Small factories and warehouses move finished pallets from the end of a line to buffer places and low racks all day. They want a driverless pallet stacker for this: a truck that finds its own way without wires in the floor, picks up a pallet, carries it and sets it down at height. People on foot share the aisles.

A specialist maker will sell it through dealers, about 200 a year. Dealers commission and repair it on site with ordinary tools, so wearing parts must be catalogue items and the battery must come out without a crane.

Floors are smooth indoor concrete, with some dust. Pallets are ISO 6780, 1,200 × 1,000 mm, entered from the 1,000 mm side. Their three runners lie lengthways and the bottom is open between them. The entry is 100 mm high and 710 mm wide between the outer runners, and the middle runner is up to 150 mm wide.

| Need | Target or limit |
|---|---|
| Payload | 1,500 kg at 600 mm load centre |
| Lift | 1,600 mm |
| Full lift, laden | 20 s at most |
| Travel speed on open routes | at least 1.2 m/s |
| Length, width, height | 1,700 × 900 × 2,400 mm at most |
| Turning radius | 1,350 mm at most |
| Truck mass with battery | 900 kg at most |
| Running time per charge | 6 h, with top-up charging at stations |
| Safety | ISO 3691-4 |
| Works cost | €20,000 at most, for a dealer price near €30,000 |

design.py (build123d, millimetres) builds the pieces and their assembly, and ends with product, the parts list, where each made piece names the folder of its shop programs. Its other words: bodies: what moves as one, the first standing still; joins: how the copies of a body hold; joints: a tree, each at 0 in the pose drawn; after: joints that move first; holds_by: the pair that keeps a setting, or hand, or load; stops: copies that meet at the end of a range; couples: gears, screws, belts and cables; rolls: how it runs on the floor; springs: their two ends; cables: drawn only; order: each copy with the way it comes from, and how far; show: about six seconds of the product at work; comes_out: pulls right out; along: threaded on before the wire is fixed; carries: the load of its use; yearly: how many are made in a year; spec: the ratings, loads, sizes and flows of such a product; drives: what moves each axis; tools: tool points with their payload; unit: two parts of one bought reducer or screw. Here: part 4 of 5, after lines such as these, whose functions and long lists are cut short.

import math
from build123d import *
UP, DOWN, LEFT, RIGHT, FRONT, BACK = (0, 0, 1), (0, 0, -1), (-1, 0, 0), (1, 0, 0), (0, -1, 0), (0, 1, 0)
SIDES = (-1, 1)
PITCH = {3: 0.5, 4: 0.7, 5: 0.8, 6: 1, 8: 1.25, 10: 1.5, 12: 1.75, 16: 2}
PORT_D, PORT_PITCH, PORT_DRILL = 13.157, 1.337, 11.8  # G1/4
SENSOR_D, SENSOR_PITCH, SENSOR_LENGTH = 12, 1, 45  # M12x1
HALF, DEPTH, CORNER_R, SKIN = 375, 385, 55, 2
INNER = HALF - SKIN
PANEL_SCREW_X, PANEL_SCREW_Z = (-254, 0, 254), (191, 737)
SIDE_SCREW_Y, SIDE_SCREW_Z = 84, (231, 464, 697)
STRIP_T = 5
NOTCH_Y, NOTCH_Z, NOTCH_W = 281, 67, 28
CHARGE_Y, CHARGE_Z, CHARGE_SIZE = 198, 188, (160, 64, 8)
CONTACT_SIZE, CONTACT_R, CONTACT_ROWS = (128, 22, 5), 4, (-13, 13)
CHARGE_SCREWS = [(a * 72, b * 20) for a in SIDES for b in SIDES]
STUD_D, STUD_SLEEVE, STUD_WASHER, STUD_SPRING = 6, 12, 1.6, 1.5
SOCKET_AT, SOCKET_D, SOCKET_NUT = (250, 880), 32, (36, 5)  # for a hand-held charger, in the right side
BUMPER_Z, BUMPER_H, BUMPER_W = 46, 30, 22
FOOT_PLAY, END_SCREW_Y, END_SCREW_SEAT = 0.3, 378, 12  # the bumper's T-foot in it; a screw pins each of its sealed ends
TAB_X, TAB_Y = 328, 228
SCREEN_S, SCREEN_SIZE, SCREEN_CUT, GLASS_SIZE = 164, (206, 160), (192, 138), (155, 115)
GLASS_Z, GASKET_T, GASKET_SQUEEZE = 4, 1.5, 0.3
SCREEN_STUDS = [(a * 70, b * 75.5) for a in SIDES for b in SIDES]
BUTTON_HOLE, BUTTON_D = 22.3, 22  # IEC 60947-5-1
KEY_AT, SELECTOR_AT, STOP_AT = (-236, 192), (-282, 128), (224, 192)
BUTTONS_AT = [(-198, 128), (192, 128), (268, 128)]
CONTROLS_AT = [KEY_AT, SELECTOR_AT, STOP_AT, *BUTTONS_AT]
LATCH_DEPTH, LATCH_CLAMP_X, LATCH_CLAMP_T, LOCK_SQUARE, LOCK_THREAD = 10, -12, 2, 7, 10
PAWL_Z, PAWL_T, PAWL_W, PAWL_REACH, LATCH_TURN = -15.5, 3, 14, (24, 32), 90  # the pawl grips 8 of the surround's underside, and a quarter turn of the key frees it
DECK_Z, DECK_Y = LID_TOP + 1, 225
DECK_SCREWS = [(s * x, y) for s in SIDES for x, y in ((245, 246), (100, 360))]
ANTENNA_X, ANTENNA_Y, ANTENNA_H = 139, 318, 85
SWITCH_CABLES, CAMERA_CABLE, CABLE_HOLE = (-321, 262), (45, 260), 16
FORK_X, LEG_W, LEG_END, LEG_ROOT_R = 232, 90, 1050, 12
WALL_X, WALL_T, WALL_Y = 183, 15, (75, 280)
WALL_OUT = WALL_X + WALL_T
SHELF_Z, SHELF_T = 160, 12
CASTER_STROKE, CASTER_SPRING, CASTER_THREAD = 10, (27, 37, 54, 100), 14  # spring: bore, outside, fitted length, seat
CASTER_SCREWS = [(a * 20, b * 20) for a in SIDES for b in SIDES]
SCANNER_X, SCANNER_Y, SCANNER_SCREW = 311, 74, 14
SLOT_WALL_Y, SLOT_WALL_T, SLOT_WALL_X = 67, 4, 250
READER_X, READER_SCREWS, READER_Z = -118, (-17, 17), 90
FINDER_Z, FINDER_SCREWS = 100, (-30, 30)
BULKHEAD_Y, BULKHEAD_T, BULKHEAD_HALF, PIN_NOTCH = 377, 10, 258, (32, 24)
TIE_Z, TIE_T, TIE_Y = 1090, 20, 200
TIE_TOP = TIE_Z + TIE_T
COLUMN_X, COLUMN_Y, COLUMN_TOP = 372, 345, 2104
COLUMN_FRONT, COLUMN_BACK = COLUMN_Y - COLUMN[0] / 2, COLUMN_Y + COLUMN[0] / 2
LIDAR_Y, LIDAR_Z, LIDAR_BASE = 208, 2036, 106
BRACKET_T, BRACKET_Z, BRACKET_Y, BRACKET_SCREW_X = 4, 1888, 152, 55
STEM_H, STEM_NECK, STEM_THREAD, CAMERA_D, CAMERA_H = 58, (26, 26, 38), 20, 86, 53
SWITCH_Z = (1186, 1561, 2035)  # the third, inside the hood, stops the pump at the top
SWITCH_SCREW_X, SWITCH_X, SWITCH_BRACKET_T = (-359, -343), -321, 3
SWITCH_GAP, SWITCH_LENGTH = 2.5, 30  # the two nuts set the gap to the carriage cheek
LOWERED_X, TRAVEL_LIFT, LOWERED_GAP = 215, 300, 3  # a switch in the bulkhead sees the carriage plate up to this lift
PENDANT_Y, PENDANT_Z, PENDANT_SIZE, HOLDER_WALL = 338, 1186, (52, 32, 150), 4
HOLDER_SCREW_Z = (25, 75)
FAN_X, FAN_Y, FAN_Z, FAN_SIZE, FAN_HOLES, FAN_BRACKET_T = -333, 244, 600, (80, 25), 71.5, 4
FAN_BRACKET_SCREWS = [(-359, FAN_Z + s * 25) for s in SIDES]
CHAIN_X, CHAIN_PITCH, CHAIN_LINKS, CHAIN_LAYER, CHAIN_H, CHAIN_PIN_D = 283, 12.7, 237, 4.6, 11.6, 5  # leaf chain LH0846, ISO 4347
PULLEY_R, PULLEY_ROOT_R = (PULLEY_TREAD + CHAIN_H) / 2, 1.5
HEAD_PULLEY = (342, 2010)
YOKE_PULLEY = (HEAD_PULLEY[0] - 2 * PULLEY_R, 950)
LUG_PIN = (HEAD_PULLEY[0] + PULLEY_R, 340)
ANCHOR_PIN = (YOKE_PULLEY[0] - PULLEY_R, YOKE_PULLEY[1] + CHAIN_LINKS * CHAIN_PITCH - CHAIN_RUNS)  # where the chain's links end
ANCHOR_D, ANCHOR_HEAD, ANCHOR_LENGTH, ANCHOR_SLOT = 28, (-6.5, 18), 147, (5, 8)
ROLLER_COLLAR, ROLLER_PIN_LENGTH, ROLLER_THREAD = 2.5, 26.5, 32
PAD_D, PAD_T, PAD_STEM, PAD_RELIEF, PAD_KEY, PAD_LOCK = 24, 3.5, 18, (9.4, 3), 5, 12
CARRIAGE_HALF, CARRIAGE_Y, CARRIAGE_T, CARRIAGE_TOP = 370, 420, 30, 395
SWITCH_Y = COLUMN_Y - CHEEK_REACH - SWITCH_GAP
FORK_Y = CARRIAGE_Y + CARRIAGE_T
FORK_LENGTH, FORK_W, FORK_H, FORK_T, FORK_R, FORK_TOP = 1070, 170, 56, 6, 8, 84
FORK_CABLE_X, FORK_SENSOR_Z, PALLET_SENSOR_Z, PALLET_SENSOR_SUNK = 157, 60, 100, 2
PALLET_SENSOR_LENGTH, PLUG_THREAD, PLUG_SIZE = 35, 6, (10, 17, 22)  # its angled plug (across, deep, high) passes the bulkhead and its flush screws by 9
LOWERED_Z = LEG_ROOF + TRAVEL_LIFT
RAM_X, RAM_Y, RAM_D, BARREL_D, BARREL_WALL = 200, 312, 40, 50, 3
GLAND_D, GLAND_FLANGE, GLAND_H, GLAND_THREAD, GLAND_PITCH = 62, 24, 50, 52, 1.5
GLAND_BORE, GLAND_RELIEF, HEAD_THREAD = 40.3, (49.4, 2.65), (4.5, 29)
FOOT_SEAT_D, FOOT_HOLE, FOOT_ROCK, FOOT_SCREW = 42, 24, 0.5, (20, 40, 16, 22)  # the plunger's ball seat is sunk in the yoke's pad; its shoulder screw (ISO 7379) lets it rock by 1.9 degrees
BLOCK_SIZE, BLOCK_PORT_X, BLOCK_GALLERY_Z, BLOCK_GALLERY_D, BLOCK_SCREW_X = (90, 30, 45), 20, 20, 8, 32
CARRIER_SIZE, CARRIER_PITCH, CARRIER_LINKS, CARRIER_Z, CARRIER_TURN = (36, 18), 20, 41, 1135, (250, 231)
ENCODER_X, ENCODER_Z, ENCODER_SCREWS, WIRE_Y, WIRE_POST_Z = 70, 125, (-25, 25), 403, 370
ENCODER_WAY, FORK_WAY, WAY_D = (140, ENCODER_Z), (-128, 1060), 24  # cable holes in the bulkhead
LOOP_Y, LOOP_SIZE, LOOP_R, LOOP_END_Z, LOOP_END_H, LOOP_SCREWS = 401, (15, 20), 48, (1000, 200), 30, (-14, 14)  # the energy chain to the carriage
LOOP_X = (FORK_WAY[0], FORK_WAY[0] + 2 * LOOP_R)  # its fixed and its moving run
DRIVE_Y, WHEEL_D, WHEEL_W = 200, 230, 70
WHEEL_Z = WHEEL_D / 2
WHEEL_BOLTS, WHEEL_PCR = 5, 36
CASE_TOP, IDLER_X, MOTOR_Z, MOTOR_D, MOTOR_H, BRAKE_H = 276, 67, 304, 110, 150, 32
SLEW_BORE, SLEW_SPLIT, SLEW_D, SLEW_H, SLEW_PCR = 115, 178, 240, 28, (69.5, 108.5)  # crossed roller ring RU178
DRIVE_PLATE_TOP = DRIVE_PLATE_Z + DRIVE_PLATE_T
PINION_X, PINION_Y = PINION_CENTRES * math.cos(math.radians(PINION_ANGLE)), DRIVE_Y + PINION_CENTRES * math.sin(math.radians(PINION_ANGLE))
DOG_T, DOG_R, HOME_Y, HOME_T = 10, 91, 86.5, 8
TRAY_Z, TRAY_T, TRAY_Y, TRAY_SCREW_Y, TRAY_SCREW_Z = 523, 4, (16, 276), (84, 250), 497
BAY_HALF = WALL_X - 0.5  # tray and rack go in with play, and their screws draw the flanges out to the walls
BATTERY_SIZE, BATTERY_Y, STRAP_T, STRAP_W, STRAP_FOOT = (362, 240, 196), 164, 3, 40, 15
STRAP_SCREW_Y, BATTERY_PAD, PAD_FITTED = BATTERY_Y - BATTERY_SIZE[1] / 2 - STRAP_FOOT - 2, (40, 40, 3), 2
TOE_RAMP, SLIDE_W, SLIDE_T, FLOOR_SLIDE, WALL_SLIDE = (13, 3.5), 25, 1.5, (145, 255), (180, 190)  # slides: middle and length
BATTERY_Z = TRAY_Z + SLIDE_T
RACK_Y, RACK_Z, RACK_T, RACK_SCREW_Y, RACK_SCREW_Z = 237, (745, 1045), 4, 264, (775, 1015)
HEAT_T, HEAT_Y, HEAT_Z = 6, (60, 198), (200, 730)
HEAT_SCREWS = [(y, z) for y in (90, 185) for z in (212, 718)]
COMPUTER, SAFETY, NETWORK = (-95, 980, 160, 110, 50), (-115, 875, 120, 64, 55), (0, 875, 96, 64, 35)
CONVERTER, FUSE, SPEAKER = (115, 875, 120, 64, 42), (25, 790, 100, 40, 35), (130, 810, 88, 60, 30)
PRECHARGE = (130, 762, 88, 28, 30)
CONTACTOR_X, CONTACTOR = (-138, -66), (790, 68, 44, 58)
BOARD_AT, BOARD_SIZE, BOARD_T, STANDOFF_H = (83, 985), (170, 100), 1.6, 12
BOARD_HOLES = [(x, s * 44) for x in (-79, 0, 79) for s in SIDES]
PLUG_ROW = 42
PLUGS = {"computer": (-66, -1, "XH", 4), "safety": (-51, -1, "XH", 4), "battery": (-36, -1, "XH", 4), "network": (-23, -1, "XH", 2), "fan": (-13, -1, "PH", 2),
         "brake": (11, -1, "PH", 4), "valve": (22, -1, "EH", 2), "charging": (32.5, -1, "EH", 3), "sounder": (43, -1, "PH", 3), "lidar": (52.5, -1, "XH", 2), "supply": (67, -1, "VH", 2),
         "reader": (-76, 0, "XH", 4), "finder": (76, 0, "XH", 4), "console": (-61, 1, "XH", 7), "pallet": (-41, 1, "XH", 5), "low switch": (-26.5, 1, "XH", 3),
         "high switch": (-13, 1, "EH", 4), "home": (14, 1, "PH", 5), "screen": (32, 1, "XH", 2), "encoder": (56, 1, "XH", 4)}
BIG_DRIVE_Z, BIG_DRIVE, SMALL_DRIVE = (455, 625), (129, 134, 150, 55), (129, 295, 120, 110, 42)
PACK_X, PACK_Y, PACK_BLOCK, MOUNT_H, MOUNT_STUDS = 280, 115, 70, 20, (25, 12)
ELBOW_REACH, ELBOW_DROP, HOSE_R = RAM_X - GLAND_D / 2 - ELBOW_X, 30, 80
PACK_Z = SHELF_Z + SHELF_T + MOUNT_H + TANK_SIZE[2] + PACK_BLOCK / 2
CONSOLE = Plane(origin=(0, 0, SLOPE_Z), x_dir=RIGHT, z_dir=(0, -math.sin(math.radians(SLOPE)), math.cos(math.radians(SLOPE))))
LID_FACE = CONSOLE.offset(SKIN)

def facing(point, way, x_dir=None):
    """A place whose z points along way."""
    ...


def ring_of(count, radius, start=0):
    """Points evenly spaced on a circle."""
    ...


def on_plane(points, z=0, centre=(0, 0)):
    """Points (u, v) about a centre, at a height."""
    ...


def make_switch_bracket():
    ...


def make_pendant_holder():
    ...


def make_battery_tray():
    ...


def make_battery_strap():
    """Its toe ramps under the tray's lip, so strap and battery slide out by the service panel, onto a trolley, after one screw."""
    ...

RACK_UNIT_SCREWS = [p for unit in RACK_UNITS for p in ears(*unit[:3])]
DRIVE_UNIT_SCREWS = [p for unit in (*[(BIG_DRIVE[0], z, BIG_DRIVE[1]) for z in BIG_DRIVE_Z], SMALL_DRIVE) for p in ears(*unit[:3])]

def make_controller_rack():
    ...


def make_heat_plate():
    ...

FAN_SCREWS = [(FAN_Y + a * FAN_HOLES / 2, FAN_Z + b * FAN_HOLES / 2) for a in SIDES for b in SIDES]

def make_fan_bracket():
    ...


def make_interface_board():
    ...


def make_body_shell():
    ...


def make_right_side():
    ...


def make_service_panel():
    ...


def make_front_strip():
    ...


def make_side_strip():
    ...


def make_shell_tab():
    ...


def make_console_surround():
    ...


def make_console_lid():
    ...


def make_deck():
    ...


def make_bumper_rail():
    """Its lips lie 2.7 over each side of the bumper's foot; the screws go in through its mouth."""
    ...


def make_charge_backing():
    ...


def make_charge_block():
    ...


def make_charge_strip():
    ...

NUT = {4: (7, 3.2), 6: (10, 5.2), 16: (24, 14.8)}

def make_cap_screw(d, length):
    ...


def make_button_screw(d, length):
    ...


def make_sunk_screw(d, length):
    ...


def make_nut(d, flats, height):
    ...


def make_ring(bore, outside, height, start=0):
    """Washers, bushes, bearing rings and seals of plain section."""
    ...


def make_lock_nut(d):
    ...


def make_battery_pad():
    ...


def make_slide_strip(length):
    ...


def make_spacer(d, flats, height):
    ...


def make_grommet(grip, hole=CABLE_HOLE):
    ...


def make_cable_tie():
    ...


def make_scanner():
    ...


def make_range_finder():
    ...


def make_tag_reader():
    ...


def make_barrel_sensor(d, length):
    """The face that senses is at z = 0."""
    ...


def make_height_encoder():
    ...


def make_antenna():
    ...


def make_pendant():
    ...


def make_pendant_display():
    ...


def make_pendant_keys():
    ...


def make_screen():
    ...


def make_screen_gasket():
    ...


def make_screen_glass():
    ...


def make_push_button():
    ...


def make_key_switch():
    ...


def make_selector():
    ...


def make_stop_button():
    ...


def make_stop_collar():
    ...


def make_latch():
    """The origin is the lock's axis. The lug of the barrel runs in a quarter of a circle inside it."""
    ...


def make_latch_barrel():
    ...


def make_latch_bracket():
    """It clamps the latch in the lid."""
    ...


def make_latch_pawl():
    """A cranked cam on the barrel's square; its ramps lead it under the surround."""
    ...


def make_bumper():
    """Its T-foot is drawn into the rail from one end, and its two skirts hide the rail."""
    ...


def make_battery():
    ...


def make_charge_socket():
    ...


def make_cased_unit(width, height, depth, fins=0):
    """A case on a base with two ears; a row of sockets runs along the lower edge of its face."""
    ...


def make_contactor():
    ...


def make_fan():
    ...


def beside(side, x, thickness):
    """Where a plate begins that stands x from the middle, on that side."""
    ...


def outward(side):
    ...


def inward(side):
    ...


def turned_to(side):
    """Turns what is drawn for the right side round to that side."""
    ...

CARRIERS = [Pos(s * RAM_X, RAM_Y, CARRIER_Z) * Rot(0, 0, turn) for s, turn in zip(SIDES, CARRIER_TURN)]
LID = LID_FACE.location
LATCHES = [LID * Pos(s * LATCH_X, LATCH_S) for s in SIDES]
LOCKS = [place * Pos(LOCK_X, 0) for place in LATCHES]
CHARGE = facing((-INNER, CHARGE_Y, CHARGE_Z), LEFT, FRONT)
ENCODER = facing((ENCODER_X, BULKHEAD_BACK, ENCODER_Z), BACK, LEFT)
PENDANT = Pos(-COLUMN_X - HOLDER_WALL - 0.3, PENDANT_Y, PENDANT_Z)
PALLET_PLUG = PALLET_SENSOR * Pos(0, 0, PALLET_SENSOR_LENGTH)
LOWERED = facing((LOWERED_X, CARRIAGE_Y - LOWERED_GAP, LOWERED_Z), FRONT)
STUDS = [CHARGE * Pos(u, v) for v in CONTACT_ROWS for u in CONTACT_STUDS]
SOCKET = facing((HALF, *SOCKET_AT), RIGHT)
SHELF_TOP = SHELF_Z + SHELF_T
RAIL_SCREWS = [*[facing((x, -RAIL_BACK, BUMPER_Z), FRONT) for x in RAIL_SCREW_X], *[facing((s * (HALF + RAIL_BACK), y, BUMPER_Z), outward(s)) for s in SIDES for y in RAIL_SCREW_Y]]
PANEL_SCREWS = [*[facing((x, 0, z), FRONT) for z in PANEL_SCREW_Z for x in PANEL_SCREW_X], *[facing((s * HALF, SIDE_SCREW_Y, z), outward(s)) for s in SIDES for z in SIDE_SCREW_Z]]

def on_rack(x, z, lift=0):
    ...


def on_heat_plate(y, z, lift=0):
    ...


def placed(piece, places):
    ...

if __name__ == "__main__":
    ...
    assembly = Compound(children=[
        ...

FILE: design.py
        *placed(make_cable_tie(), [place * Pos(0, 0, z) for place in CARRIERS for z in (3, CARRIER_LINKS * CARRIER_PITCH - 15)]),  # Cable tie
        *placed(make_switch_bracket(), [Pos(SWITCH_X, COLUMN_FRONT, z) for z in SWITCH_Z]),  # Switch bracket
        *placed(make_button_screw(5, 10), [facing((x, COLUMN_FRONT - SWITCH_BRACKET_T, z), FRONT) for z in SWITCH_Z for x in SWITCH_SCREW_X]),  # Switch screw
        *placed(make_barrel_sensor(8, SWITCH_LENGTH), [facing((SWITCH_X, SWITCH_Y, z), FRONT) for z in SWITCH_Z]),  # Height switch
        *placed(make_nut(8, 13, 4), [facing((SWITCH_X, y, z), FRONT, UP) for y in (COLUMN_FRONT + 4, COLUMN_FRONT - SWITCH_BRACKET_T) for z in SWITCH_Z]),  # Switch nut
        Pos(-COLUMN_X, PENDANT_Y, PENDANT_Z) * make_pendant_holder(),  # Pendant holder-1
        *placed(make_sunk_screw(5, 12), [facing((-COLUMN_X - HOLDER_WALL, PENDANT_Y, PENDANT_Z + z), LEFT) for z in HOLDER_SCREW_Z]),  # Holder screw
        PENDANT * make_pendant(),  # Pendant-1
        PENDANT * Pos(-PENDANT_SIZE[1], 0, 121) * make_pendant_display(),  # Pendant display-1
        PENDANT * Pos(-PENDANT_SIZE[1], 0, 44) * make_pendant_keys(),  # Pendant keys-1

        Pos(0, 0, TRAY_Z) * make_battery_tray(),  # Battery tray-1
        *placed(make_cap_screw(6, 16), [facing((s * (BAY_HALF - TRAY_T), y, TRAY_SCREW_Z), inward(s)) for s in SIDES for y in TRAY_SCREW_Y]),  # Tray screw
        Pos(0, BATTERY_Y, BATTERY_Z) * make_battery(),  # Battery-1
        Pos(0, BATTERY_Y, TRAY_Z) * make_battery_strap(),  # Battery strap-1
        *placed(make_battery_pad(), [Pos(0, BATTERY_Y + s * 95, BATTERY_Z + BATTERY_SIZE[2] + PAD_FITTED) for s in SIDES]),  # Battery pad
        *placed(make_slide_strip(FLOOR_SLIDE[1]), [Pos(s * 140, FLOOR_SLIDE[0], TRAY_Z) for s in SIDES]),  # Floor slide
        *placed(make_slide_strip(WALL_SLIDE[1]), [facing((s * WALL_X, WALL_SLIDE[0], BATTERY_Z + BATTERY_SIZE[2] / 2), inward(s), UP) for s in SIDES]),  # Wall slide
        Pos(0, STRAP_SCREW_Y, TRAY_Z + STRAP_T) * make_cap_screw(6, 16),  # Strap screw-1
        facing((0, STRAP_SCREW_Y, TRAY_Z - TRAY_T), DOWN) * make_lock_nut(6),  # Strap nut-1
        Pos(0, RACK_Y, 0) * make_controller_rack(),  # Controller rack-1
        *placed(make_cap_screw(6, 16), [facing((s * (BAY_HALF - RACK_T), RACK_SCREW_Y, z), inward(s)) for s in SIDES for z in RACK_SCREW_Z]),  # Rack screw
        on_rack(*COMPUTER[:2]) * make_cased_unit(*COMPUTER[2:], 14),  # Navigation computer-1
        on_rack(*SAFETY[:2]) * make_cased_unit(*SAFETY[2:]),  # Safety controller-1
        on_rack(*NETWORK[:2]) * make_cased_unit(*NETWORK[2:]),  # Network switch-1
        on_rack(*CONVERTER[:2]) * make_cased_unit(*CONVERTER[2:], 10),  # Converter-1
        on_rack(*FUSE[:2]) * make_cased_unit(*FUSE[2:]),  # Fuse holder-1
        on_rack(*SPEAKER[:2]) * make_cased_unit(*SPEAKER[2:]),  # Sounder-1
        on_rack(*PRECHARGE[:2]) * make_cased_unit(*PRECHARGE[2:]),  # Precharge module-1
        *placed(make_contactor(), [on_rack(x, CONTACTOR[0]) for x in CONTACTOR_X]),  # Contactor
        *placed(make_cap_screw(4, 8), [*[on_rack(*p, 3) for p in RACK_UNIT_SCREWS], *[on_heat_plate(*p, 3) for p in DRIVE_UNIT_SCREWS]]),  # Unit screw
        *placed(make_ring(3, 4.2, STANDOFF_H), [on_rack(*BOARD_AT, -RACK_T) * Pos(p) for p in BOARD_HOLES]),  # Standoff
        on_rack(*BOARD_AT, STANDOFF_H - RACK_T) * make_interface_board(),  # Interface board-1
        *placed(make_cap_screw(3, 6), [on_rack(*BOARD_AT, STANDOFF_H - RACK_T + BOARD_T) * Pos(p) for p in BOARD_HOLES]),  # Board screw
        Pos(-WALL_OUT - HEAT_T, 0, 0) * make_heat_plate(),  # Heat plate-1
        *placed(make_cap_screw(6, 16), [on_heat_plate(*p) for p in HEAT_SCREWS]),  # Heat plate screw
        *placed(make_cased_unit(*BIG_DRIVE[1:], 12), [on_heat_plate(BIG_DRIVE[0], z) for z in BIG_DRIVE_Z]),  # Motor drive
        on_heat_plate(*SMALL_DRIVE[:2]) * make_cased_unit(*SMALL_DRIVE[2:], 10),  # Steering drive-1
        make_fan_bracket(),  # Fan bracket-1
        *placed(make_cap_screw(5, 10), [facing((x, COLUMN_FRONT - FAN_BRACKET_T, z), FRONT) for x, z in FAN_BRACKET_SCREWS]),  # Fan bracket screw
        facing((FAN_X, FAN_Y, FAN_Z), LEFT, FRONT) * make_fan(),  # Fan-1
        *placed(make_cap_screw(4, 30), [facing((FAN_X - FAN_SIZE[1], y, z), LEFT) for y, z in FAN_SCREWS]),  # Fan screw
        ENCODER * make_height_encoder(),  # Height encoder-1
        *placed(make_cap_screw(5, 20), [ENCODER * facing((x, 0, -BULKHEAD_T), DOWN) for x in ENCODER_SCREWS]),  # Encoder screw
        *placed(make_scanner(), [Pos(s * SCANNER_X, SCANNER_Y, SHELF_Z) * Rot(0, 0, 90 - 45 * s) for s in SIDES]),  # Scanner
        *placed(make_cap_screw(4, 20), [Pos(s * (SCANNER_X + k * SCANNER_SCREW), SCANNER_Y + k * SCANNER_SCREW, SHELF_TOP) for s in SIDES for k in SIDES]),  # Scanner screw
        facing((0, SLOT_WALL_Y, FINDER_Z), FRONT, RIGHT) * make_range_finder(),  # Range finder-1
        *placed(make_cap_screw(4, 12), [facing((x, SLOT_WALL_Y - 7, FINDER_Z), FRONT) for x in FINDER_SCREWS]),  # Finder screw
        facing((READER_X, SLOT_WALL_Y, READER_Z), FRONT, RIGHT) * make_tag_reader(),  # Tag reader-1
        *placed(make_button_screw(4, 6), [facing((READER_X + x, SLOT_WALL_Y - 2, READER_Z), FRONT) for x in READER_SCREWS]),  # Reader screw

        make_body_shell(),  # Body shell-1
        make_right_side(),  # Right side-1
        make_console_surround(),  # Console surround-1
        *placed(make_front_strip(), [Pos(0, SKIN, PANEL_SCREW_Z[0]) * Rot(0, 180, 0), Pos(0, SKIN, PANEL_SCREW_Z[1])]),  # Front strip
        *placed(make_side_strip(), [Pos(beside(s, INNER - STRIP_T, STRIP_T), SIDE_SCREW_Y, 0) for s in SIDES]),  # Side strip
        *placed(make_shell_tab(), [Pos(s * TAB_X, TAB_Y, TIE_TOP) * turned_to(s) for s in SIDES]),  # Shell tab
        *placed(make_cap_screw(6, 16), [Pos(s * TAB_X, TAB_Y, TIE_TOP + STRIP_T) for s in SIDES]),  # Tab screw
        CHARGE * make_charge_backing(),  # Charge backing-1
        CHARGE * make_charge_block(),  # Charge block-1
        *placed(make_charge_strip(), [CHARGE * Pos(0, v, CHARGE_SIZE[2]) for v in CONTACT_ROWS]),  # Charge strip
        *placed(make_sunk_screw(STUD_D, 20), [place * Pos(0, 0, CHARGE_SIZE[2]) for place in STUDS]),  # Strip screw
        *placed(make_ring(6.4, STUD_SLEEVE, CHARGE_SIZE[2] - CONTACT_SIZE[2]), STUDS),  # Strip sleeve
        *placed(make_ring(6.4, 18, STUD_WASHER, -STUD_WASHER), STUDS),  # Strip washer
        *placed(make_ring(6.4, 14, STUD_SPRING, -STUD_WASHER - STUD_SPRING), STUDS),  # Strip spring washer
        *placed(make_nut(STUD_D, *NUT[STUD_D]), [place * Pos(0, 0, -STUD_WASHER - STUD_SPRING - NUT[STUD_D][1]) for place in STUDS]),  # Strip nut
        SOCKET * make_charge_socket(),  # Charge socket-1
        SOCKET * Pos(0, 0, -SKIN - SOCKET_NUT[1]) * make_nut(SOCKET_D, *SOCKET_NUT),  # Socket nut-1
        *placed(make_sunk_screw(4, 12), [CHARGE * Pos(u, v, CHARGE_SIZE[2]) for u, v in CHARGE_SCREWS]),  # Charge screw
        Pos(0, 0, BUMPER_Z) * make_bumper_rail(),  # Bumper rail-1
        *placed(make_sunk_screw(4, 16), RAIL_SCREWS),  # Rail screw
        Pos(0, 0, BUMPER_Z) * make_bumper(),  # Bumper-1
        *placed(make_cap_screw(4, 25), [facing((s * (HALF + END_SCREW_SEAT), END_SCREW_Y, BUMPER_Z), outward(s)) for s in SIDES]),  # Bumper screw
        make_service_panel(),  # Service panel-1
        *placed(make_button_screw(5, 8), PANEL_SCREWS),  # Panel screw
        make_console_lid(),  # Console lid-1
        LID * Pos(0, SCREEN_S) * make_screen(),  # Screen-1
        LID * Pos(0, SCREEN_S, GLASS_Z - GASKET_T) * make_screen_gasket(),  # Screen gasket-1
        LID * Pos(0, SCREEN_S, GLASS_Z) * make_screen_glass(),  # Screen glass-1
        *placed(make_nut(4, *NUT[4]), [LID * Pos(x, SCREEN_S + s, -SKIN - NUT[4][1]) for x, s in SCREEN_STUDS]),  # Screen nut
        LID * Pos(KEY_AT) * Rot(0, 0, 60) * make_key_switch(),  # Key switch-1
        LID * Pos(SELECTOR_AT) * Rot(0, 0, 45) * make_selector(),  # Selector-1
        LID * Pos(STOP_AT) * make_stop_button(),  # Stop button-1
        LID * Pos(STOP_AT) * make_stop_collar(),  # Stop collar-1
        *placed(make_push_button(), [LID * Pos(p) for p in BUTTONS_AT]),  # Push button
        *placed(make_nut(BUTTON_D, 27, 4), [LID * Pos(*p, -SKIN - 4) for p in CONTROLS_AT]),  # Ring nut
        *placed(make_latch(), LOCKS),  # Latch
        *placed(make_latch_barrel(), LOCKS),  # Latch barrel
        *placed(make_latch_bracket(), LATCHES),  # Latch bracket
        *placed(make_latch_pawl(), LOCKS),  # Latch pawl
        *placed(make_button_screw(5, 8), [place * facing((0, 0, PAWL_Z), DOWN) for place in LOCKS]),  # Pawl screw
        *placed(make_cap_screw(4, 8), [place * facing((LATCH_CLAMP_X, 0, -LATCH_DEPTH - LATCH_CLAMP_T), DOWN) for place in LATCHES]),  # Latch screw
        *placed(make_spacer(6, 10, DECK_Z - TIE_TOP), [Pos(x, y, TIE_TOP) for x, y in DECK_SCREWS]),  # Deck spacer
        Pos(0, 0, DECK_Z) * make_deck(),  # Deck-1
        facing((*SWITCH_CABLES, DECK_Z + SKIN), DOWN) * make_grommet(SKIN),  # Deck grommet-1
        *placed(make_button_screw(6, 12), [Pos(x, y, DECK_Z + SKIN) for x, y in DECK_SCREWS]),  # Deck screw
        *placed(make_antenna(), [Pos(s * ANTENNA_X, ANTENNA_Y, DECK_Z + SKIN) for s in SIDES]),  # Antenna
        *placed(make_nut(12, 18, 6), [Pos(s * ANTENNA_X, ANTENNA_Y, DECK_Z - 6) for s in SIDES]),  # Antenna nut
    ])


# ---- Product

GREEN, DARK, GREY, ZINC, BLACK = "#62e61e paint", "#3e3e40 paint", "#707072 paint", "zinc steel", "black plastic"
S235, S355, DC01, C45, MAST_STEEL = "mild steel S235", "structural steel S355", "steel DC01", "steel C45", "structural steel 20MnV6"
DRIVE_UNIT = "vertical drive unit: traction motor 24 V 1500 W 3000 rpm, spring brake 7 N m 24 V 25 W, two-channel safety encoder, helical-bevel gearbox 26:1"
GEARMOTOR = "steering servo motor 24 V 400 W 3000 rpm with two-channel absolute safety encoder and planetary gearbox 50:1"
CASTER = "sprung twin-wheel caster 70, 300 kg, stroke 10, spring 42 N/mm preloaded to 590 N"
MAST_BEARING, NEEDLE_BEARING = "sealed mast roller bearing 30x61.6x28, crowned R2000, 45 kN static", "sealed needle bearing NA6906 2RS, greased for life"
ENERGY_CHAIN, LATCH = "energy chain 15x20, R48, 1000 long", "flush quarter-turn latch 76x32 with key lock"
LIDAR = "navigation lidar 360 degrees 24 V 10 W"
SLEW_BEARING, RADIO_PENDANT = "sealed crossed roller slewing bearing RU178 115x240x28", "cordless radio pendant with display, keys and its own battery"

TOUCH_SCREEN, STOP_BUTTON = "touch screen 7 inch 24 V 8 W", "emergency stop button 22 mm with collar, two channels 24 V"


def made(name, material, finish, **more):
    return {name: {"folder": name.lower().replace(" ", "_"), "material": material, "finish": finish, **more}}


def bought(name, what, finish=None, material=None, grams=None, threads=None, **more):
    given = {"finish": finish, "material": material, "grams": grams, "threads": threads}
    return {name: {"bought": what, **{k: v for k, v in given.items() if v}, **more}}


def threads(male, d, points, way, length, pitch=None):
    return [{"male": male, "d": d, "pitch": pitch or PITCH[d], "from": list(p), "to": [a + b * length for a, b in zip(p, way)]} for p in points]


def spacer_threads(d, height):
    return threads(True, d, [(0, 0, 0)], DOWN, 1.5 * d) + threads(False, d, [(0, 0, height)], DOWN, 3 * d)


def copies(name, *numbers):
    return [f"{name}-{n}" for n in numbers]


def batch(name, count, number=1):
    """The copies of that batch, with count copies in each."""
    return copies(name, *range((number - 1) * count + 1, number * count + 1))


def one(*names):
    return [f"{name}-1" for name in names]


def put(names, way=None, travel=60):
    step = {"put": [names] if isinstance(names, str) else names}
    return {**step, "from": list(way), "travel": travel} if way else step


def led(names, *moves):
    return {"put": [names] if isinstance(names, str) else names, "path": [list(move) for move in moves]}


def in_place(names, how):
    return {"put": [names] if isinstance(names, str) else names, "in_place": how}


def group(name, steps, way, travel):
    return [{"group": name, "steps": steps}, put("@" + name, way, travel)]


def hinge(name, on, at, axis=RIGHT, **more):
    return {"name": name, "type": "hinge", "on": on, "moves": name, "at": list(at), "axis": list(axis), **more}


def lifted(height):
    """The chain passes the head pulleys by the whole lift, and the yoke's by half of it."""
    return {"lift": height, **{f"pulley {n}": round(math.degrees(share * height / PULLEY_R)) for n, share in enumerate((1, 1, -0.5, -0.5), 1)}}


def welded(piece, *others):
    return [[piece, other, "weld"] for other in others]


ORIGIN = [(0, 0, 0)]
PAIR = ((1, -1), (2, 1))  # copy number and side
COLUMNS, WALLS, EARS = one("Left column", "Right column"), one("Left wall", "Right wall"), one("Left ear", "Right ear")
SHELL_SIDES = one("Body shell", "Right side")
CONTROL_THREAD, SENSOR_THREAD = threads(True, BUTTON_D, ORIGIN, DOWN, 18, 1), threads(True, SENSOR_D, ORIGIN, UP, SENSOR_LENGTH, SENSOR_PITCH)
ELBOW_THREAD, MOUNT_THREAD = threads(True, PORT_D, [(-8, 0, 0)], RIGHT, 12, PORT_PITCH), threads(True, 8, [(0, 0, MOUNT_H)], UP, MOUNT_STUDS[1])
OFF_CONSOLE, UNDER_CONSOLE, UP_CONSOLE = tuple(CONSOLE.z_dir), tuple(-CONSOLE.z_dir), tuple(CONSOLE.y_dir)


def roller_side(n):
    """The way that the pin of mast roller n points: 1 to 4 on the carriage, 5 to 8 on the yoke."""
    return outward((-1, 1, 1, -1)[(n - 1) // 2])


def fit_rollers(numbers):
    return [step for n in numbers for step in (put([f"Mast roller hub-{n}", f"Mast roller-{n}"], roller_side(n), 30), in_place(f"Circlip-{n}", "opened"),
                                             put(f"Side pad-{n}", roller_side(n), 25), put(f"Pad lock screw-{n}", [-v for v in roller_side(n)], 40))]


def fit_pulley(n, side):
    return [*group(f"pulley {n}", [put(f"Pulley-{n}"), put([f"Needle inner ring-{n}", f"Needle outer ring-{n}"], outward(side), 40)], outward(side), 45),
            put(f"Thrust washer-{n}", outward(side), 15), in_place(f"Circlip-{8 + n}", "opened")]


def bearing(n):
    return [f"Bearing inner ring-{n}", f"Bearing outer ring-{n}"]


def load_wheel(n):
    return {"group": f"load wheel {n}", "steps": [put(f"Load roller-{n}"), put(bearing(2 * n - 1), LEFT, 20), put(f"Roller axle-{n}", RIGHT, 90), put(bearing(2 * n), RIGHT, 30)]}


def tandem(n, side):
    a, b = 2 * n - 1, 2 * n
    return [load_wheel(a), load_wheel(b), {"group": f"rocker {b}", "steps": [put(f"Rocker-{b}"), put(f"Rocker bush-{b}", RIGHT, 15)]},
            *group(f"tandem {n}", [put(f"Rocker-{a}"), put(f"Rocker bush-{a}", LEFT, 15), put(f"@load wheel {a}", RIGHT, 20), put(f"@load wheel {b}", RIGHT, 20), put(f"@rocker {b}", RIGHT, 20),
                                    put(copies("Axle screw", 2 * a - 1, 2 * b - 1), LEFT, 25), put(copies("Axle screw", 2 * a, 2 * b), RIGHT, 25)], UP, 90),
            put(f"Pivot pin-{n}", outward(side), 125), put(f"Pivot washer-{n}", inward(side), 10), put(f"Pivot screw-{n}", inward(side), 25),
            put(f"Rocker stop-{a}", LEFT, 20), put(f"Rocker stop-{b}", RIGHT, 20)]


def cylinder(n, side):
    return [{"group": f"plunger {n}", "steps": [put(f"Plunger-{n}"), put(f"Piston-{n}", UP, 20), put(f"Piston screw-{n}", UP, 150)]},
            {"group": f"gland {n}", "steps": [put(f"Gland-{n}"), *[in_place(f"{seal}-{n}", "opened") for seal in ("Wiper", "Rod seal", "Guide band", "Gland seal")]]},
            put(f"Cone seat-{n + 2}", UP, 20), put(f"Ball washer-{n + 2}", UP, 20),
            *group(f"cylinder {n}", [put(f"Barrel-{n}"), put(f"Cylinder cap-{n}", UP, 20), put(f"Cylinder head-{n}", DOWN, 20), put(f"@plunger {n}", DOWN, 1000), put(f"@gland {n}", DOWN, 60),
                                     put(f"Burst valve-{n}", inward(side), 20), put(f"Bleed screw-{n}", FRONT, 20), put(f"Ball washer-{n}", UP, 40), put(f"Cone seat-{n}", UP, 40)], UP, 120),
            led(f"Plunger screw-{n}", (0, 0, -130), (0, 120, 0))]


# ---- Cables

CLIPPED_Y = CARRIAGE_Y - 2.5  # leads that are clipped to the carriage plate pass behind the energy chain


def cable(d, colour, *way, radius=None):
    """A cable along straight runs, bent to 3 d or to the radius at their corners. A body's name among the points carries those that follow; between two bodies the cable hangs free."""
    runs, through = [] if isinstance(way[0], str) else [["frame"]], []
    for point in way:
        runs.append([point]) if isinstance(point, str) else runs[-1].append(Vector(point))
    for body, *points in runs:
        heads = [(b - a).normalized() for a, b in zip(points, points[1:])]
        stations = [(points[0], heads[0])]
        for corner, before, after in zip(points[1:], heads, heads[1:]):
            reach = (radius or 3.1 * d) * math.tan(math.radians(before.get_angle(after) / 2))
            stations += [(corner - before * reach, before), (corner + after * reach, after)]
        through += [[body, [round(v, 1) for v in at], [round(v, 3) for v in head]] for at, head in (*stations, (points[-1], heads[-1]))]
    return {"d": d, "finish": colour + " rubber", "through": through}


def socket(unit, x, lead):
    """A socket of a unit on the rack, and the point that lies lead in front of it."""
    middle, z, width, height, depth = unit
    return [(middle + x, RACK_Y - depth - out, z - height / 2 + 9) for out in (0, lead)]


def plug(name, lead):
    """A plug of the interface board, and the point that lies lead in front of it."""
    x, row = PLUGS[name][:2]
    return [(BOARD_AT[0] + x, RACK_Y - STANDOFF_H + RACK_T - BOARD_T - out, BOARD_AT[1] + row * PLUG_ROW) for out in (0, lead)]


def stud(contactor, side, lead):
    """A stud of the charging (0) or main (1) contactor."""
    return [(CONTACTOR_X[contactor] + side * 11, RACK_Y - CONTACTOR[3] - out, CONTACTOR[0]) for out in (0, lead)]


def terminal(drive, y, lead):
    """A terminal of the traction (0), pump (1) or steering (2) drive."""
    z, height, depth = [*[(z, *BIG_DRIVE[2:]) for z in BIG_DRIVE_Z], (SMALL_DRIVE[1], *SMALL_DRIVE[3:])][drive]
    return [(-WALL_OUT - HEAT_T - depth - out, y, z - height / 2 + 9) for out in (0, lead)]


def pole(x, rise):
    """A terminal of the battery, and the point above it."""
    return [(x, BATTERY_Y - BATTERY_SIZE[1] / 2 - 6, BATTERY_Z + BATTERY_SIZE[2] - 22 + up) for up in (0, rise)]


def behind(at, depth, lead):
    """The way to the terminals of a control in the console lid."""
    return ["console", *[tuple(LID_FACE.from_local_coords((*at, -depth - out))) for out in (lead, 0)]]


def to(end):
    return reversed(end)


def trunk(x, y, top, low):
    """Down the front corner of the body, from the height top."""
    return [(x, y + (top - 780) * 0.6 + 30, top), (x, y, 780), (x, y, low)]


def steering_loop(z, radius):
    """Round the traction motor to its rear, with slack for the steering."""
    return [(-60, 45, z), (0, 70, z), (20, 70, z), "steering", (radius + 10, DRIVE_Y + radius + 12, z), (0, DRIVE_Y + radius, z)]


def carrier_way(n, x, y=0):
    """Down through a cable carrier and over the mast tie."""
    u, v, w = (CARRIERS[n] * Pos(BARREL_D / 2 + CARRIER_SIZE[1] / 2 + y, x)).position
    return [(u, v, 2000), (u, v, TIE_TOP + 4), (u - 8 * n, TIE_Y - 20, TIE_TOP + 4), (u - 8 * n, TIE_Y - 20, 1055)]


def energy_chain(y, lead=0):
    """Down from the fixed end link, round the loop and up into the carriage's; lead is the length inside the end links."""
    (fixed, moving), (high, low) = LOOP_X, LOOP_END_Z
    return [(fixed, y, high + lead), (fixed, y, high - 20), "carriage", (moving, y, low - 20), (moving, y, low + lead)]


def fork_loop(k):
    """From the safety controller (a fork's lead) or the board (the middle one) through the bulkhead and the energy chain, and on to the carriage plate's back."""
    (x, z), y, top = FORK_WAY, LOOP_Y + 4.5 * k, LOOP_END_Z[1] + 60
    start = [*socket(SAFETY, 4 * k, 24), (x, 165, z + 5 * k)] if k else [*plug("pallet", 30), (x, 195, z)]
    return [*start, (x, y, z + 5 * k), *energy_chain(y, LOOP_END_H), (LOOP_X[1], y, top), (LOOP_X[1] + 20 * k, CLIPPED_Y, top + 40)]


def in_fork(side):
    """Along the carriage plate's back, then in a spiral sleeve through its slot and under the fork."""
    x, top = side * FORK_CABLE_X, LOOP_END_Z[1] + 100
    return [(x, CLIPPED_Y, top), (x, CLIPPED_Y, 130), (x, 404, 100), (x, 404, FORK_SENSOR_Z), (x, 1300, FORK_SENSOR_Z), (side * FORK_X, 1420, FORK_SENSOR_Z),
            (side * FORK_X, FORK_Y + FORK_LENGTH - SENSOR_LENGTH, FORK_SENSOR_Z)]


def chain_line(side):
    def at(body, y, z, way):
        return [body, [side * CHAIN_X, y, z], list(way)]

    (head_y, head_z), (yoke_y, yoke_z) = HEAD_PULLEY, YOKE_PULLEY
    return {"d": 4, "finish": "steel", "through": [
        at("carriage", LUG_PIN[0], LUG_PIN[1] - ANCHOR_HEAD[0], UP), at("frame", head_y + PULLEY_R, head_z, UP), at("frame", head_y, head_z + PULLEY_R, FRONT), at("frame", head_y - PULLEY_R, head_z, DOWN),
        at("yoke", yoke_y + PULLEY_R, yoke_z, DOWN), at("yoke", yoke_y, yoke_z - PULLEY_R, FRONT), at("yoke", yoke_y - PULLEY_R, yoke_z, UP), at("frame", ANCHOR_PIN[0], ANCHOR_PIN[1] + ANCHOR_HEAD[0], UP)]}


# Supply rails, two-wire with no return through the frame:
#   power  25.6 V, 190 A at most, as the truck only creeps while it lifts: battery with its isolator, ANL fuse 200 A, main contactor, pump and traction drive; 35 mm2
#   precharge  5.5 A at most: blade fuse 10 A, relay and 4.7 ohm of the precharge module, the main contactor's switched stud; 1.5 mm2. It fills the drives' 25 mF or so in 0.5 s,
#          and the safety controller closes the main contactor only when the drives report less than 1 V across it: 100 A of inrush at most
#   steering  25.6 V, 20 A, 45 peak: main contactor, MIDI fuse 40 A, steering drive; 6 mm2
#   charge 29.2 V, 50 A: side strips, charging contactor, MIDI fuse 60 A, battery; 10 mm2. The strips are dead until the board closes that contactor
#          The socket in the right side goes straight to that fuse, and charges a truck that is off or flat
#   logic  24 V, 6 A: blade fuse 10 A, key switch, converter, interface board with its fuse of 7.5 A; 1 mm2. With the key off nothing draws current
#          Each plug of the board has a fuse of its own, 2 A at most, for leads of AWG 24
# Loads and inputs:
#   traction motor, 75 A: traction drive, 3 x 16 mm2     its brake, 1 A: board output, through a safety contact
#   pump motor, 115 A: pump drive, 2 x 25 mm2            lowering valve, 0.8 A: board output, pulsed, through a safety contact
#   steering motor, 20 A: steering drive, 4 x 4 mm2      traction and steering encoder: one channel to the drive, one to the safety controller
#   fan, sounder, charging contactor: board outputs      height encoder, battery, range finder, tag reader: the board's CAN bus
#   pallet sensor, the two height switches that check the encoder, home switch, selector, buttons: board inputs
#   lidar: Ethernet to the switch, 24 V from the board   camera, screen: computer        antennas: radio in the switch
#   both scanners, both fork sensors: safety controller, which takes away the drives' torque and opens both contacts, so that brake and valve close; the main contactor stays in
#   stop button, bumper: the same, and it also drops the main contactor and the precharge relay
#   lowered switch and both encoders: safety controller, which allows more than 0.3 m/s only body first and with the forks low, and picks the scanners' fields by speed and steering angle
#   Forks first, where the scanners are blind, it trips above 0.3 m/s: laden, the truck then stops in 95 mm, and the fork sensors see 300 ahead of the tips, 170 past a pallet
#   top height switch: safety controller, which stops the pump drive as the pistons come to their stops
# The pendant has its own cell and a radio. The leads are tied into looms on adhesive saddles, 50 from each plug and every 150 between
CABLES = [
    # Power
    cable(10, "red", *pole(70, 82), *to(socket(FUSE, 28, 80))),
    cable(10, "red", *socket(FUSE, -16, 70), *to(stud(1, 1, 47))),
    cable(10, "red", *stud(1, -1, 94), (-305, 85, CONTACTOR[0]), *to(terminal(1, 85, 46))),
    cable(10, "black", *pole(-70, 60), (-240, 38, 755), (-320, 100, 755), *to(terminal(1, 100, 61))),
    *[cable(10, colour, *terminal(1, y, lead), *to(terminal(0, y, lead))) for colour, y, lead in (("red", 85, 46), ("black", 100, 61))],
    cable(6, "red", *stud(1, -1, 60), *to(socket(FUSE, -23, 83))),
    cable(6, "red", *socket(FUSE, 18, 100), (-320, 70, 779), *to(terminal(2, 95, 74))),
    cable(6, "black", *terminal(0, 100, 61), *to(terminal(2, 110, 74))),
    *[cable(8, "orange", *terminal(0, 118 + 12 * k, 28), (-287, 45, 420 + 10 * k), *steering_loop(420 + 10 * k, MOTOR_D / 2)) for k in range(3)],
    *[cable(9, colour, *terminal(1, 125 + 15 * k, 76), (-335, 125 + 15 * k, 460 + 10 * k), (-275, 25, 460 + 10 * k), (212, 25, 460 + 10 * k), (212, 25 + 12 * k, PACK_Z + 290 + 12 * k),
            (PACK_X + 50 * k - 25, PACK_Y, PACK_Z + 290 + 12 * k), (PACK_X + 50 * k - 25, PACK_Y, PACK_Z + 249)) for k, colour in enumerate(("red", "black"))],
    *[cable(d, colour, *terminal(2, y, 95), (-341, y, 330), (-272, 55, z), (PINION_X, 55, z), (PINION_X, PINION_Y - 30, z)) for d, colour, y, z in ((8, "orange", 130, 470), (5, "green", 145, 482))],
    # Precharge, round the main contactor
    cable(4, "red", *socket(FUSE, 13, 40), *to(socket(PRECHARGE, -20, 45))),
    cable(4, "red", *socket(PRECHARGE, 0, 55), (CONTACTOR_X[1] - 11, 152, PRECHARGE[1] - 5), *to(stud(1, -1, 27))),
    cable(4, "grey", *socket(SAFETY, 42, 42), (PRECHARGE[0] + 20, 140, 835), *to(socket(PRECHARGE, 20, 67))),
    # Charging
    cable(7, "red", (-362, 158, 201), (-340, 158, 201), (-340, 158, 815), (-290, 70, 815), *to(stud(0, -1, 109))),
    cable(7, "black", (-362, 238, 175), (-340, 238, 175), (-340, 238, 240), (-352, 110, 300), *to(terminal(0, 108, 93))),
    cable(7, "red", *stud(0, 1, 70), (-127, 109, 740), (-5, 109, 740), *to(socket(FUSE, -30, 60))),
    *[cable(7, colour, (HALF - 30, SOCKET_AT[0], z), (318, SOCKET_AT[0], z), (318, 160, z), (318, y, 800), *end) for colour, y, z, end in (
        ("red", 95, SOCKET_AT[1] + 6, [(60, 95, 800), *to(socket(FUSE, -30, 90))]), ("black", 60, SOCKET_AT[1] - 6, [(0, 60, 800), *to(pole(-70, 75))]))],
    # Logic supply and buses
    cable(4, "red", *socket(FUSE, 8, 66), (-190, 136, 830), *behind((KEY_AT[0] - 4, KEY_AT[1]), 36, 25)),
    cable(4, "red", *socket(CONVERTER, -35, 45), (-180, 150, 915), *behind((KEY_AT[0] + 4, KEY_AT[1]), 36, 35)),
    cable(4, "black", *pole(-70, 120), (-70, 110, 825), *to(socket(CONVERTER, -25, 85))),
    cable(5, "grey", *socket(CONVERTER, 35, 25), *to(plug("supply", 56))),
    cable(5, "grey", *plug("computer", 64), *to(socket(COMPUTER, 55, 25))),
    cable(5, "grey", *plug("safety", 70), *to(socket(SAFETY, 38, 26))),
    cable(4, "grey", *plug("network", 50), *to(socket(NETWORK, 28, 26))),
    cable(4, "grey", *plug("battery", 90), (-120, 136, 900), (-120, 38, 830), *to(pole(-120, 0)[:1])),
    cable(5, "blue", *socket(COMPUTER, 40, 40), *to(socket(NETWORK, -28, 55))),
    cable(6, "grey", *socket(SAFETY, -40, 75), (-282, 107, 852), (-282, 172, 770), *to(terminal(1, 172, 23))),
    cable(6, "grey", *terminal(1, 172, 23), *to(terminal(0, 172, 23))),
    cable(6, "grey", *terminal(0, 172, 23), *to(terminal(2, 168, 36))),
    # Outputs
    cable(4, "grey", *socket(SAFETY, 28, 20), (CONTACTOR_X[1], 162, 826), (CONTACTOR_X[1], 205, 826), (CONTACTOR_X[1], 205, 812)),
    cable(4, "grey", *plug("charging", 75), (CONTACTOR_X[0], 151, 826), (CONTACTOR_X[0], 205, 826), (CONTACTOR_X[0], 205, 812)),
    cable(4, "grey", *plug("sounder", 45), *to(socket(SPEAKER, 0, 26))),
    cable(4, "grey", *plug("fan", 62), (-345, 164, 925), (-345, 180, FAN_Z + 30), (-345, FAN_Y - FAN_SIZE[0] / 2, FAN_Z + 30)),
    *[cable(4, "grey", *plug(name, lead), *to(socket(SAFETY, x, lead - 44))) for name, x, lead in (("valve", 33, 60), ("brake", 23, 76))],
    cable(4, "grey", *socket(SAFETY, 8, 72), *trunk(305, 35, 852, PACK_Z + 18)),
    cable(4, "grey", *socket(SAFETY, -8, 64), *trunk(-205, 45, 852, 475), (-150, 45, 470), *steering_loop(470, 46)),
    cable(5, "green", *terminal(0, 158, 28), (-287, 158, 440), (-287, 45, 482), (-110, 45, 482), *steering_loop(496, 29)),
    cable(4, "yellow", *socket(SAFETY, -34, 56), *trunk(-212, 36, 852, 452), (-110, 36, 452), *steering_loop(503, 29)),
    cable(4, "yellow", *socket(SAFETY, -22, 48), *trunk(-232, 52, 852, 458), (PINION_X, 52, 458), (PINION_X, PINION_Y - 30, 458)),
    # Console
    *[cable(3, "grey", *plug("console", 35), *behind(at, 36, 25)) for at in (SELECTOR_AT, *BUTTONS_AT)],
    cable(5, "yellow", *socket(SAFETY, 18, 50), (150, 132, 905), *behind(STOP_AT, 36, 30)),
    cable(4, "grey", *plug("screen", 35), *behind((60, SCREEN_S), 32, 25)),
    cable(6, "black", *socket(COMPUTER, 25, 30), *behind((-40, SCREEN_S), 32, 30)),
    # Sensors in the body
    *[cable(5, "yellow", *socket(SAFETY, 8 * s - 8, 60), *trunk(s * 255, 18, 852, SHELF_Z - 15)[s < 0:], (s * (SCANNER_X - 17), SCANNER_Y - 17, SHELF_Z - 15)) for s in SIDES],
    cable(3, "yellow", *socket(SAFETY, -28, 40), (-200, 142, 870), (-362, 190, 870), (-362, 202, 120), (-365, NOTCH_Y, 120), (-365, NOTCH_Y, NOTCH_Z + 1), (-386, NOTCH_Y, NOTCH_Z + 1), (-386, NOTCH_Y, 58)),
    cable(4, "grey", *plug("finder", 50), *trunk(225, 12, 900, 225), (0, SLOT_WALL_Y - 6, 225), (0, SLOT_WALL_Y - 6, FINDER_Z + 19)),
    cable(4, "grey", *plug("reader", 56), *trunk(-220, 30, 900, 215), (READER_X, SLOT_WALL_Y - 6, 215), (READER_X, SLOT_WALL_Y - 6, READER_Z + 30)),
    cable(4, "grey", *plug("home", 45), *trunk(202, 50, 905, 400), (150, 50, 400), (150, 320, 400), (0, 320, 400), (0, DRIVE_Y + HOME_Y, 400), (0, DRIVE_Y + HOME_Y, DRIVE_PLATE_TOP + 43)),
    cable(5, "grey", *plug("encoder", 40), (131, 186, 1062), (131, 366, 1062), (ENCODER_WAY[0], 366, ENCODER_Z), (ENCODER_WAY[0], 399, ENCODER_Z), (ENCODER_X + 40, 399, ENCODER_Z)),
    *[cable(3, "black", (s * ANTENNA_X, ANTENNA_Y, DECK_Z - 12), (s * ANTENNA_X, ANTENNA_Y, TIE_TOP + 3), (s * ANTENNA_X, TIE_Y - 30, TIE_TOP + 3), (s * 8 - 8, 165, 1000), *to(socket(NETWORK, 6 * s + 12, 37)))
      for s in SIDES],
    # Mast and carriage
    *[cable(3, "black", (SWITCH_X, SWITCH_Y - SWITCH_LENGTH, z), (SWITCH_X, 260, z), *way, (x, SWITCH_CABLES[1] - 2, 1040), (x, 180, 1040), *to(plug(name, 46)))
      for name, z, x, way in (("low switch", SWITCH_Z[0], SWITCH_CABLES[0] - 3, []), ("high switch", SWITCH_Z[1], SWITCH_CABLES[0] + 2, [(-347, COLUMN_FRONT - 3, 1525), (-347, COLUMN_FRONT - 3, 1210), (SWITCH_CABLES[0] + 2, 260, 1210)]))],
    cable(5, "grey", (0, LIDAR_Y + 61, LIDAR_Z + 36), (0, LIDAR_Y + 61, LIDAR_Z + 104), (-26, 295, LIDAR_Z + 104), (-50, 295, LIDAR_Z + 30), (-90, 295, LIDAR_Z + 30), (-90, 295, 2000),
          *carrier_way(0, 6), *to(socket(NETWORK, -14, 50))),  # from an angled plug, it loops out through the guard
    cable(5, "black", (-25, LIDAR_Y + 61, LIDAR_Z + 30), (-25, 288, LIDAR_Z + 30), (-115, 288, LIDAR_Z + 30), (-115, 288, 2000), *carrier_way(0, -6), *to(plug("lidar", 58))),
    cable(5, "black", (24, LIDAR_Y + 26, BRACKET_Z - STEM_H), (24, LIDAR_Y + 26, 1845), (*CAMERA_CABLE, 1872), (*CAMERA_CABLE, 2000), *carrier_way(1, 0), (-60, 172, 1055), *to(socket(COMPUTER, 10, 22))),
    cable(3, "yellow", (SWITCH_X, SWITCH_Y - SWITCH_LENGTH, SWITCH_Z[2]), (SWITCH_X, 260, SWITCH_Z[2]), (-240, 260, SWITCH_Z[2]), *carrier_way(0, 0), *to(socket(SAFETY, -12, 30))),
    cable(3, "yellow", tuple((LOWERED * Pos(0, 0, SENSOR_LENGTH)).position), (LOWERED_X, 362.5, LOWERED_Z), (122, 366, LOWERED_Z + 60), (122, 366, 1056), (122, 178, 1056), *to(socket(SAFETY, 13, 34))),
    *[cable(4, "yellow", *fork_loop(s), *in_fork(s)) for s in SIDES],
    cable(4, "black", *fork_loop(0), (0, CLIPPED_Y, LOOP_END_Z[1] + 80), (0, CLIPPED_Y, 190),
          *[tuple((PALLET_PLUG * Pos(0, PLUG_SIZE[2] + up, PLUG_SIZE[1] - PLUG_SIZE[0] / 2)).position) for up in (25, 0)]),
    cable(LOOP_SIZE[0], "black", *energy_chain(LOOP_Y)),
    {"d": 1, "finish": "steel", "through": [["frame", [ENCODER_X, WIRE_Y, ENCODER_Z + 54], list(UP)], ["carriage", [ENCODER_X, WIRE_Y, WIRE_POST_Z - 5], list(UP)]]},  # the height encoder's draw wire
    *[chain_line(s) for s in SIDES],
    # Pressure hose EN 857 2SC, 6 mm bore, 400 bar, least radius 75, in a burst sleeve; 47 are straight for the swaged end at the elbow
    cable(13, "black", (PACK_X - 25, PACK_Y - 63, PACK_Z + 9), (PACK_X - 25, PACK_Y - 63, 800), (PACK_X - 25, 155, 900), (PACK_X - 25, 155, 1065),
          (BLOCK_SIZE[0] / 2 + ELBOW_REACH, 155, 1065), (BLOCK_SIZE[0] / 2 + ELBOW_REACH, RAM_Y - ELBOW_DROP, 1065), radius=HOSE_R),
]

product = {
    "name": "Driverless pallet stacker",
    "yearly": 200,
    "pieces": {
        **made("Base slab", S355, GREEN), **made("Leg cheek", S355, GREEN), **made("Leg nose", S355, GREEN),
        **made("Left column", MAST_STEEL, DARK), **made("Right column", MAST_STEEL, DARK), **made("Yoke guide", S355, DARK),
        **made("Left wall", S235, DARK), **made("Right wall", S235, DARK), **made("Drive plate", S355, DARK), **made("Shelf", S235, DARK),
        **made("Slot wall", S235, GREEN), **made("Gear guard", DC01, DARK), **made("Tie seat", S355, DARK), **made("Mast tie", S355, DARK), **made("Bulkhead", S235, DARK), **made("Loop guide", S235, DARK),
        **made("Rocker", S355, ZINC), **made("Roller axle", C45, "steel"), **made("Pivot pin", C45, ZINC),
        **made("Ring gear", C45, "blackened steel"), **made("Pinion", "alloy steel 42CrMo4", "blackened steel"), **made("Steering dog", S235, ZINC), **made("Home bracket", S235, ZINC),
        **made("Carriage plate", S355, DARK), **made("Carriage cheek", S355, DARK), **made("Chain lug", "alloy steel 42CrMo4", "blackened steel"),
        **made("Fork", S355, DARK), **made("Fork nose", S235, DARK), **made("Fork stiffener", S355, DARK),
        **made("Roller pin", S355, "steel", threads=threads(False, 12, [(0, 0, ROLLER_PIN_LENGTH)], DOWN, ROLLER_THREAD)),
        **made("Side pad", "phosphor bronze", "bronze", threads=threads(True, 12, [(0, 0, -PAD_STEM)], UP, PAD_STEM - PAD_RELIEF[1])), **made("Pulley pin", S355, "steel"), **made("Pulley", C45, "blackened steel"),
        **made("Chain anchor", "alloy steel 42CrMo4", ZINC), **made("Chain guide", "acetal (POM)", "white plastic"),
        **made("Yoke beam", S355, DARK), **made("Yoke cheek", S355, DARK), **made("Yoke pad", S355, DARK),
        **made("Barrel", S355, "black paint"), **made("Cylinder cap", S355, "black paint"),
        **made("Cylinder head", S355, "black paint", threads=threads(False, GLAND_THREAD, [(0, 0, HEAD_THREAD[0])], UP, HEAD_THREAD[1] - HEAD_THREAD[0], GLAND_PITCH)),
        **made("Gland", C45, ZINC, threads=threads(True, GLAND_THREAD, [(0, 0, GLAND_H)], DOWN, 23, GLAND_PITCH)),
        **made("Plunger", "hardened shaft steel", "chrome"), **made("Piston", "brass C360", "brass"),
        **made("Distribution block", "aluminium 6061-T6", "aluminium"),
        **made("Head plate", S355, DARK), **made("Head rib", S355, DARK), **made("Left ear", S355, DARK), **made("Right ear", S355, DARK), **made("Pulley bracket", S355, DARK),
        **made("Hood", DC01, "#4c4c4e paint"), **made("Mast screen", "PC", "#cfdde0 plastic"), **made("Sensor bracket", S235, DARK), **made("Lidar shelf", S235, DARK), **made("Lidar guard", DC01, DARK),
        **made("Camera stem", "aluminium 6061-T6", "black paint"), **made("Switch bracket", DC01, ZINC), **made("Pendant holder", "PETG", "#d8921e plastic"),
        **made("Battery tray", S235, ZINC), **made("Battery strap", DC01, ZINC), **made("Controller rack", S235, ZINC),
        **made("Heat plate", "aluminium 5052-H32", "aluminium"), **made("Fan bracket", S235, ZINC), **made("Interface board", "FR4", "green plastic"),
        **made("Body shell", DC01, GREEN), **made("Right side", DC01, GREEN), **made("Console surround", DC01, GREEN), **made("Front strip", S235, GREEN), **made("Side strip", S235, GREEN),
        **made("Shell tab", S235, GREEN), **made("Charge backing", S235, GREEN), **made("Charge block", "phenolic laminate", BLACK), **made("Charge strip", "copper", "copper"),
        **made("Bumper rail", "aluminium 6063-T6", "aluminium"), **made("Service panel", DC01, GREEN), **made("Console lid", DC01, GREY), **made("Deck", DC01, DARK),

        **bought("Gearbox case", DRIVE_UNIT, "#30445c paint", "cast iron", 13000, threads(False, 8, on_plane(ring_of(6, SLEW_PCR[0]), CASE_TOP), DOWN, 17)),
        **bought("Gearbox output", DRIVE_UNIT, "steel", "steel", 1900, threads(False, 10, [(10, y, WHEEL_Z + z) for y, z in ring_of(WHEEL_BOLTS, WHEEL_PCR)], RIGHT, 11)),
        **bought("Gearbox idler", DRIVE_UNIT, "steel", "steel", 1000), **bought("Traction rotor", DRIVE_UNIT, "steel", "steel", 3000),
        **bought("Traction stator", DRIVE_UNIT, "black paint", "steel", 7000), **bought("Traction brake", DRIVE_UNIT, ZINC, "steel", 1400),
        **bought("Traction encoder", DRIVE_UNIT, BLACK, "aluminium", 150),
        **bought("Drive wheel", "drive wheel 230x70, polyurethane on iron, 1200 kg", "#7a3a22 plastic", "cast iron", 7000),
        **bought("Slew inner ring", SLEW_BEARING, "steel", "steel", 3300),
        **bought("Slew outer ring", SLEW_BEARING, "steel", "steel", 3500, threads(False, 8, on_plane(ring_of(6, SLEW_PCR[1])), UP, SLEW_H)),
        **bought("Steering reducer", GEARMOTOR, "aluminium", "steel", 1600),
        **bought("Steering output", GEARMOTOR, "steel", "steel", 800, threads(False, 6, [(0, 0, CASE_TOP + 1 - DRIVE_PLATE_TOP)], UP, 18)),
        **bought("Steering stator", GEARMOTOR, "black paint", "steel", 1100), **bought("Steering rotor", GEARMOTOR, "steel", "steel", 350),
        **bought("Load roller", "load roller 74x70, polyurethane on steel, 500 kg", "#7a3a22 plastic", "steel", 800),
        **bought("Bearing inner ring", "BEARING 6204"), **bought("Bearing outer ring", "BEARING 6204"),
        **bought("Rocker bush", "wrapped bronze bush 20x23x8", "bronze", "bronze", 7),
        **bought("Caster head", CASTER, ZINC, "steel", 900, threads(False, 8, on_plane(CASTER_SCREWS, SHELF_Z), DOWN, CASTER_THREAD)),
        **bought("Caster plunger", CASTER, ZINC, "steel", 400), **bought("Caster spring", CASTER, "blackened steel", "spring steel", 100),
        **bought("Caster swivel", CASTER, ZINC, "steel", 550), **bought("Caster wheel", CASTER, "#7a3a22 plastic", "steel", 650),
        **bought("Mast roller hub", MAST_BEARING, "steel", "steel", 105), **bought("Mast roller", MAST_BEARING, "steel", "steel", 350),
        **bought("Needle inner ring", NEEDLE_BEARING, "steel", "steel", 60), **bought("Needle outer ring", NEEDLE_BEARING, "steel", "steel", 140),
        **bought("Thrust washer", "thrust washer 30x42x2", "bronze", "bronze", 12),
        **bought("Circlip", "circlip DIN 471 30x1.5", "blackened steel", "spring steel", 3, flexible=True),
        **bought("Pivot washer", "washer ISO 7093 8.4x24x2", ZINC, "steel", 6),
        **bought("Lift chain", "leaf chain LH0846, pitch 12.7, 44.5 kN", "#77756e paint", "steel", 4350),
        **bought("Chain loop", "leaf chain LH0846, pitch 12.7, 44.5 kN", "#77756e paint", "steel", 150),
        **bought("Lug pin", "hardened chain anchor pin 5x30", "steel", "steel", 5), **bought("Anchor pin", "hardened chain anchor pin 5x28", "steel", "steel", 5),
        **bought("Pin clip", "DIN6799 4"), **bought("Fixed loop end", "fixed end link for " + ENERGY_CHAIN, BLACK, "PA6", 12), **bought("Moving loop end", "moving end link for " + ENERGY_CHAIN, BLACK, "PA6", 12),
        **bought("Ball washer", "ball washer DIN 6319 C 21", "blackened steel", "steel", 23), **bought("Cone seat", "cone seat DIN 6319 D 23.2", "blackened steel", "steel", 28),
        **bought("Plunger screw", "shoulder screw ISO 7379 20x40, M16", "blackened steel", "steel", 200, threads(True, FOOT_SCREW[2], ORIGIN, DOWN, FOOT_SCREW[3])),
        **bought("Guard nut", "self-clinching nut M5", ZINC, "steel", 1, threads(False, 5, [(0, 0, -2.2)], UP, 5)),
        **bought("Battery pad", "self-adhesive foam pad 40x40x3", "black rubber", "foam", 1),
        **bought("Floor slide", "self-adhesive nylon slide strip 25x1.5x255", "white plastic", "PA6", 11), **bought("Wall slide", "self-adhesive nylon slide strip 25x1.5x190", "white plastic", "PA6", 8),
        **bought("Strip screw", "ISO10642 M6x20", "brass", "brass"), **bought("Strip nut", "ISO4032 M6", "brass", "brass"), **bought("Strip sleeve", "brass spacer sleeve 6.4x12x3", "brass", "brass", 2),
        **bought("Strip washer", "brass washer ISO 7093 6.4x18x1.6", "brass", "brass", 3), **bought("Strip spring washer", "conical washer DIN 6796 6.4x14x1.5, pressed flat", ZINC, "spring steel", 1.4),
        **bought("Charge socket", "two-pole charging socket 50 A, M32, with cap", BLACK, "PA6", 60, threads(True, SOCKET_D, ORIGIN, DOWN, 14, 1.5)),
        **bought("Socket nut", "panel nut M32x1.5", "nickel", "brass", 12, threads(False, SOCKET_D, ORIGIN, UP, SOCKET_NUT[1], 1.5)),
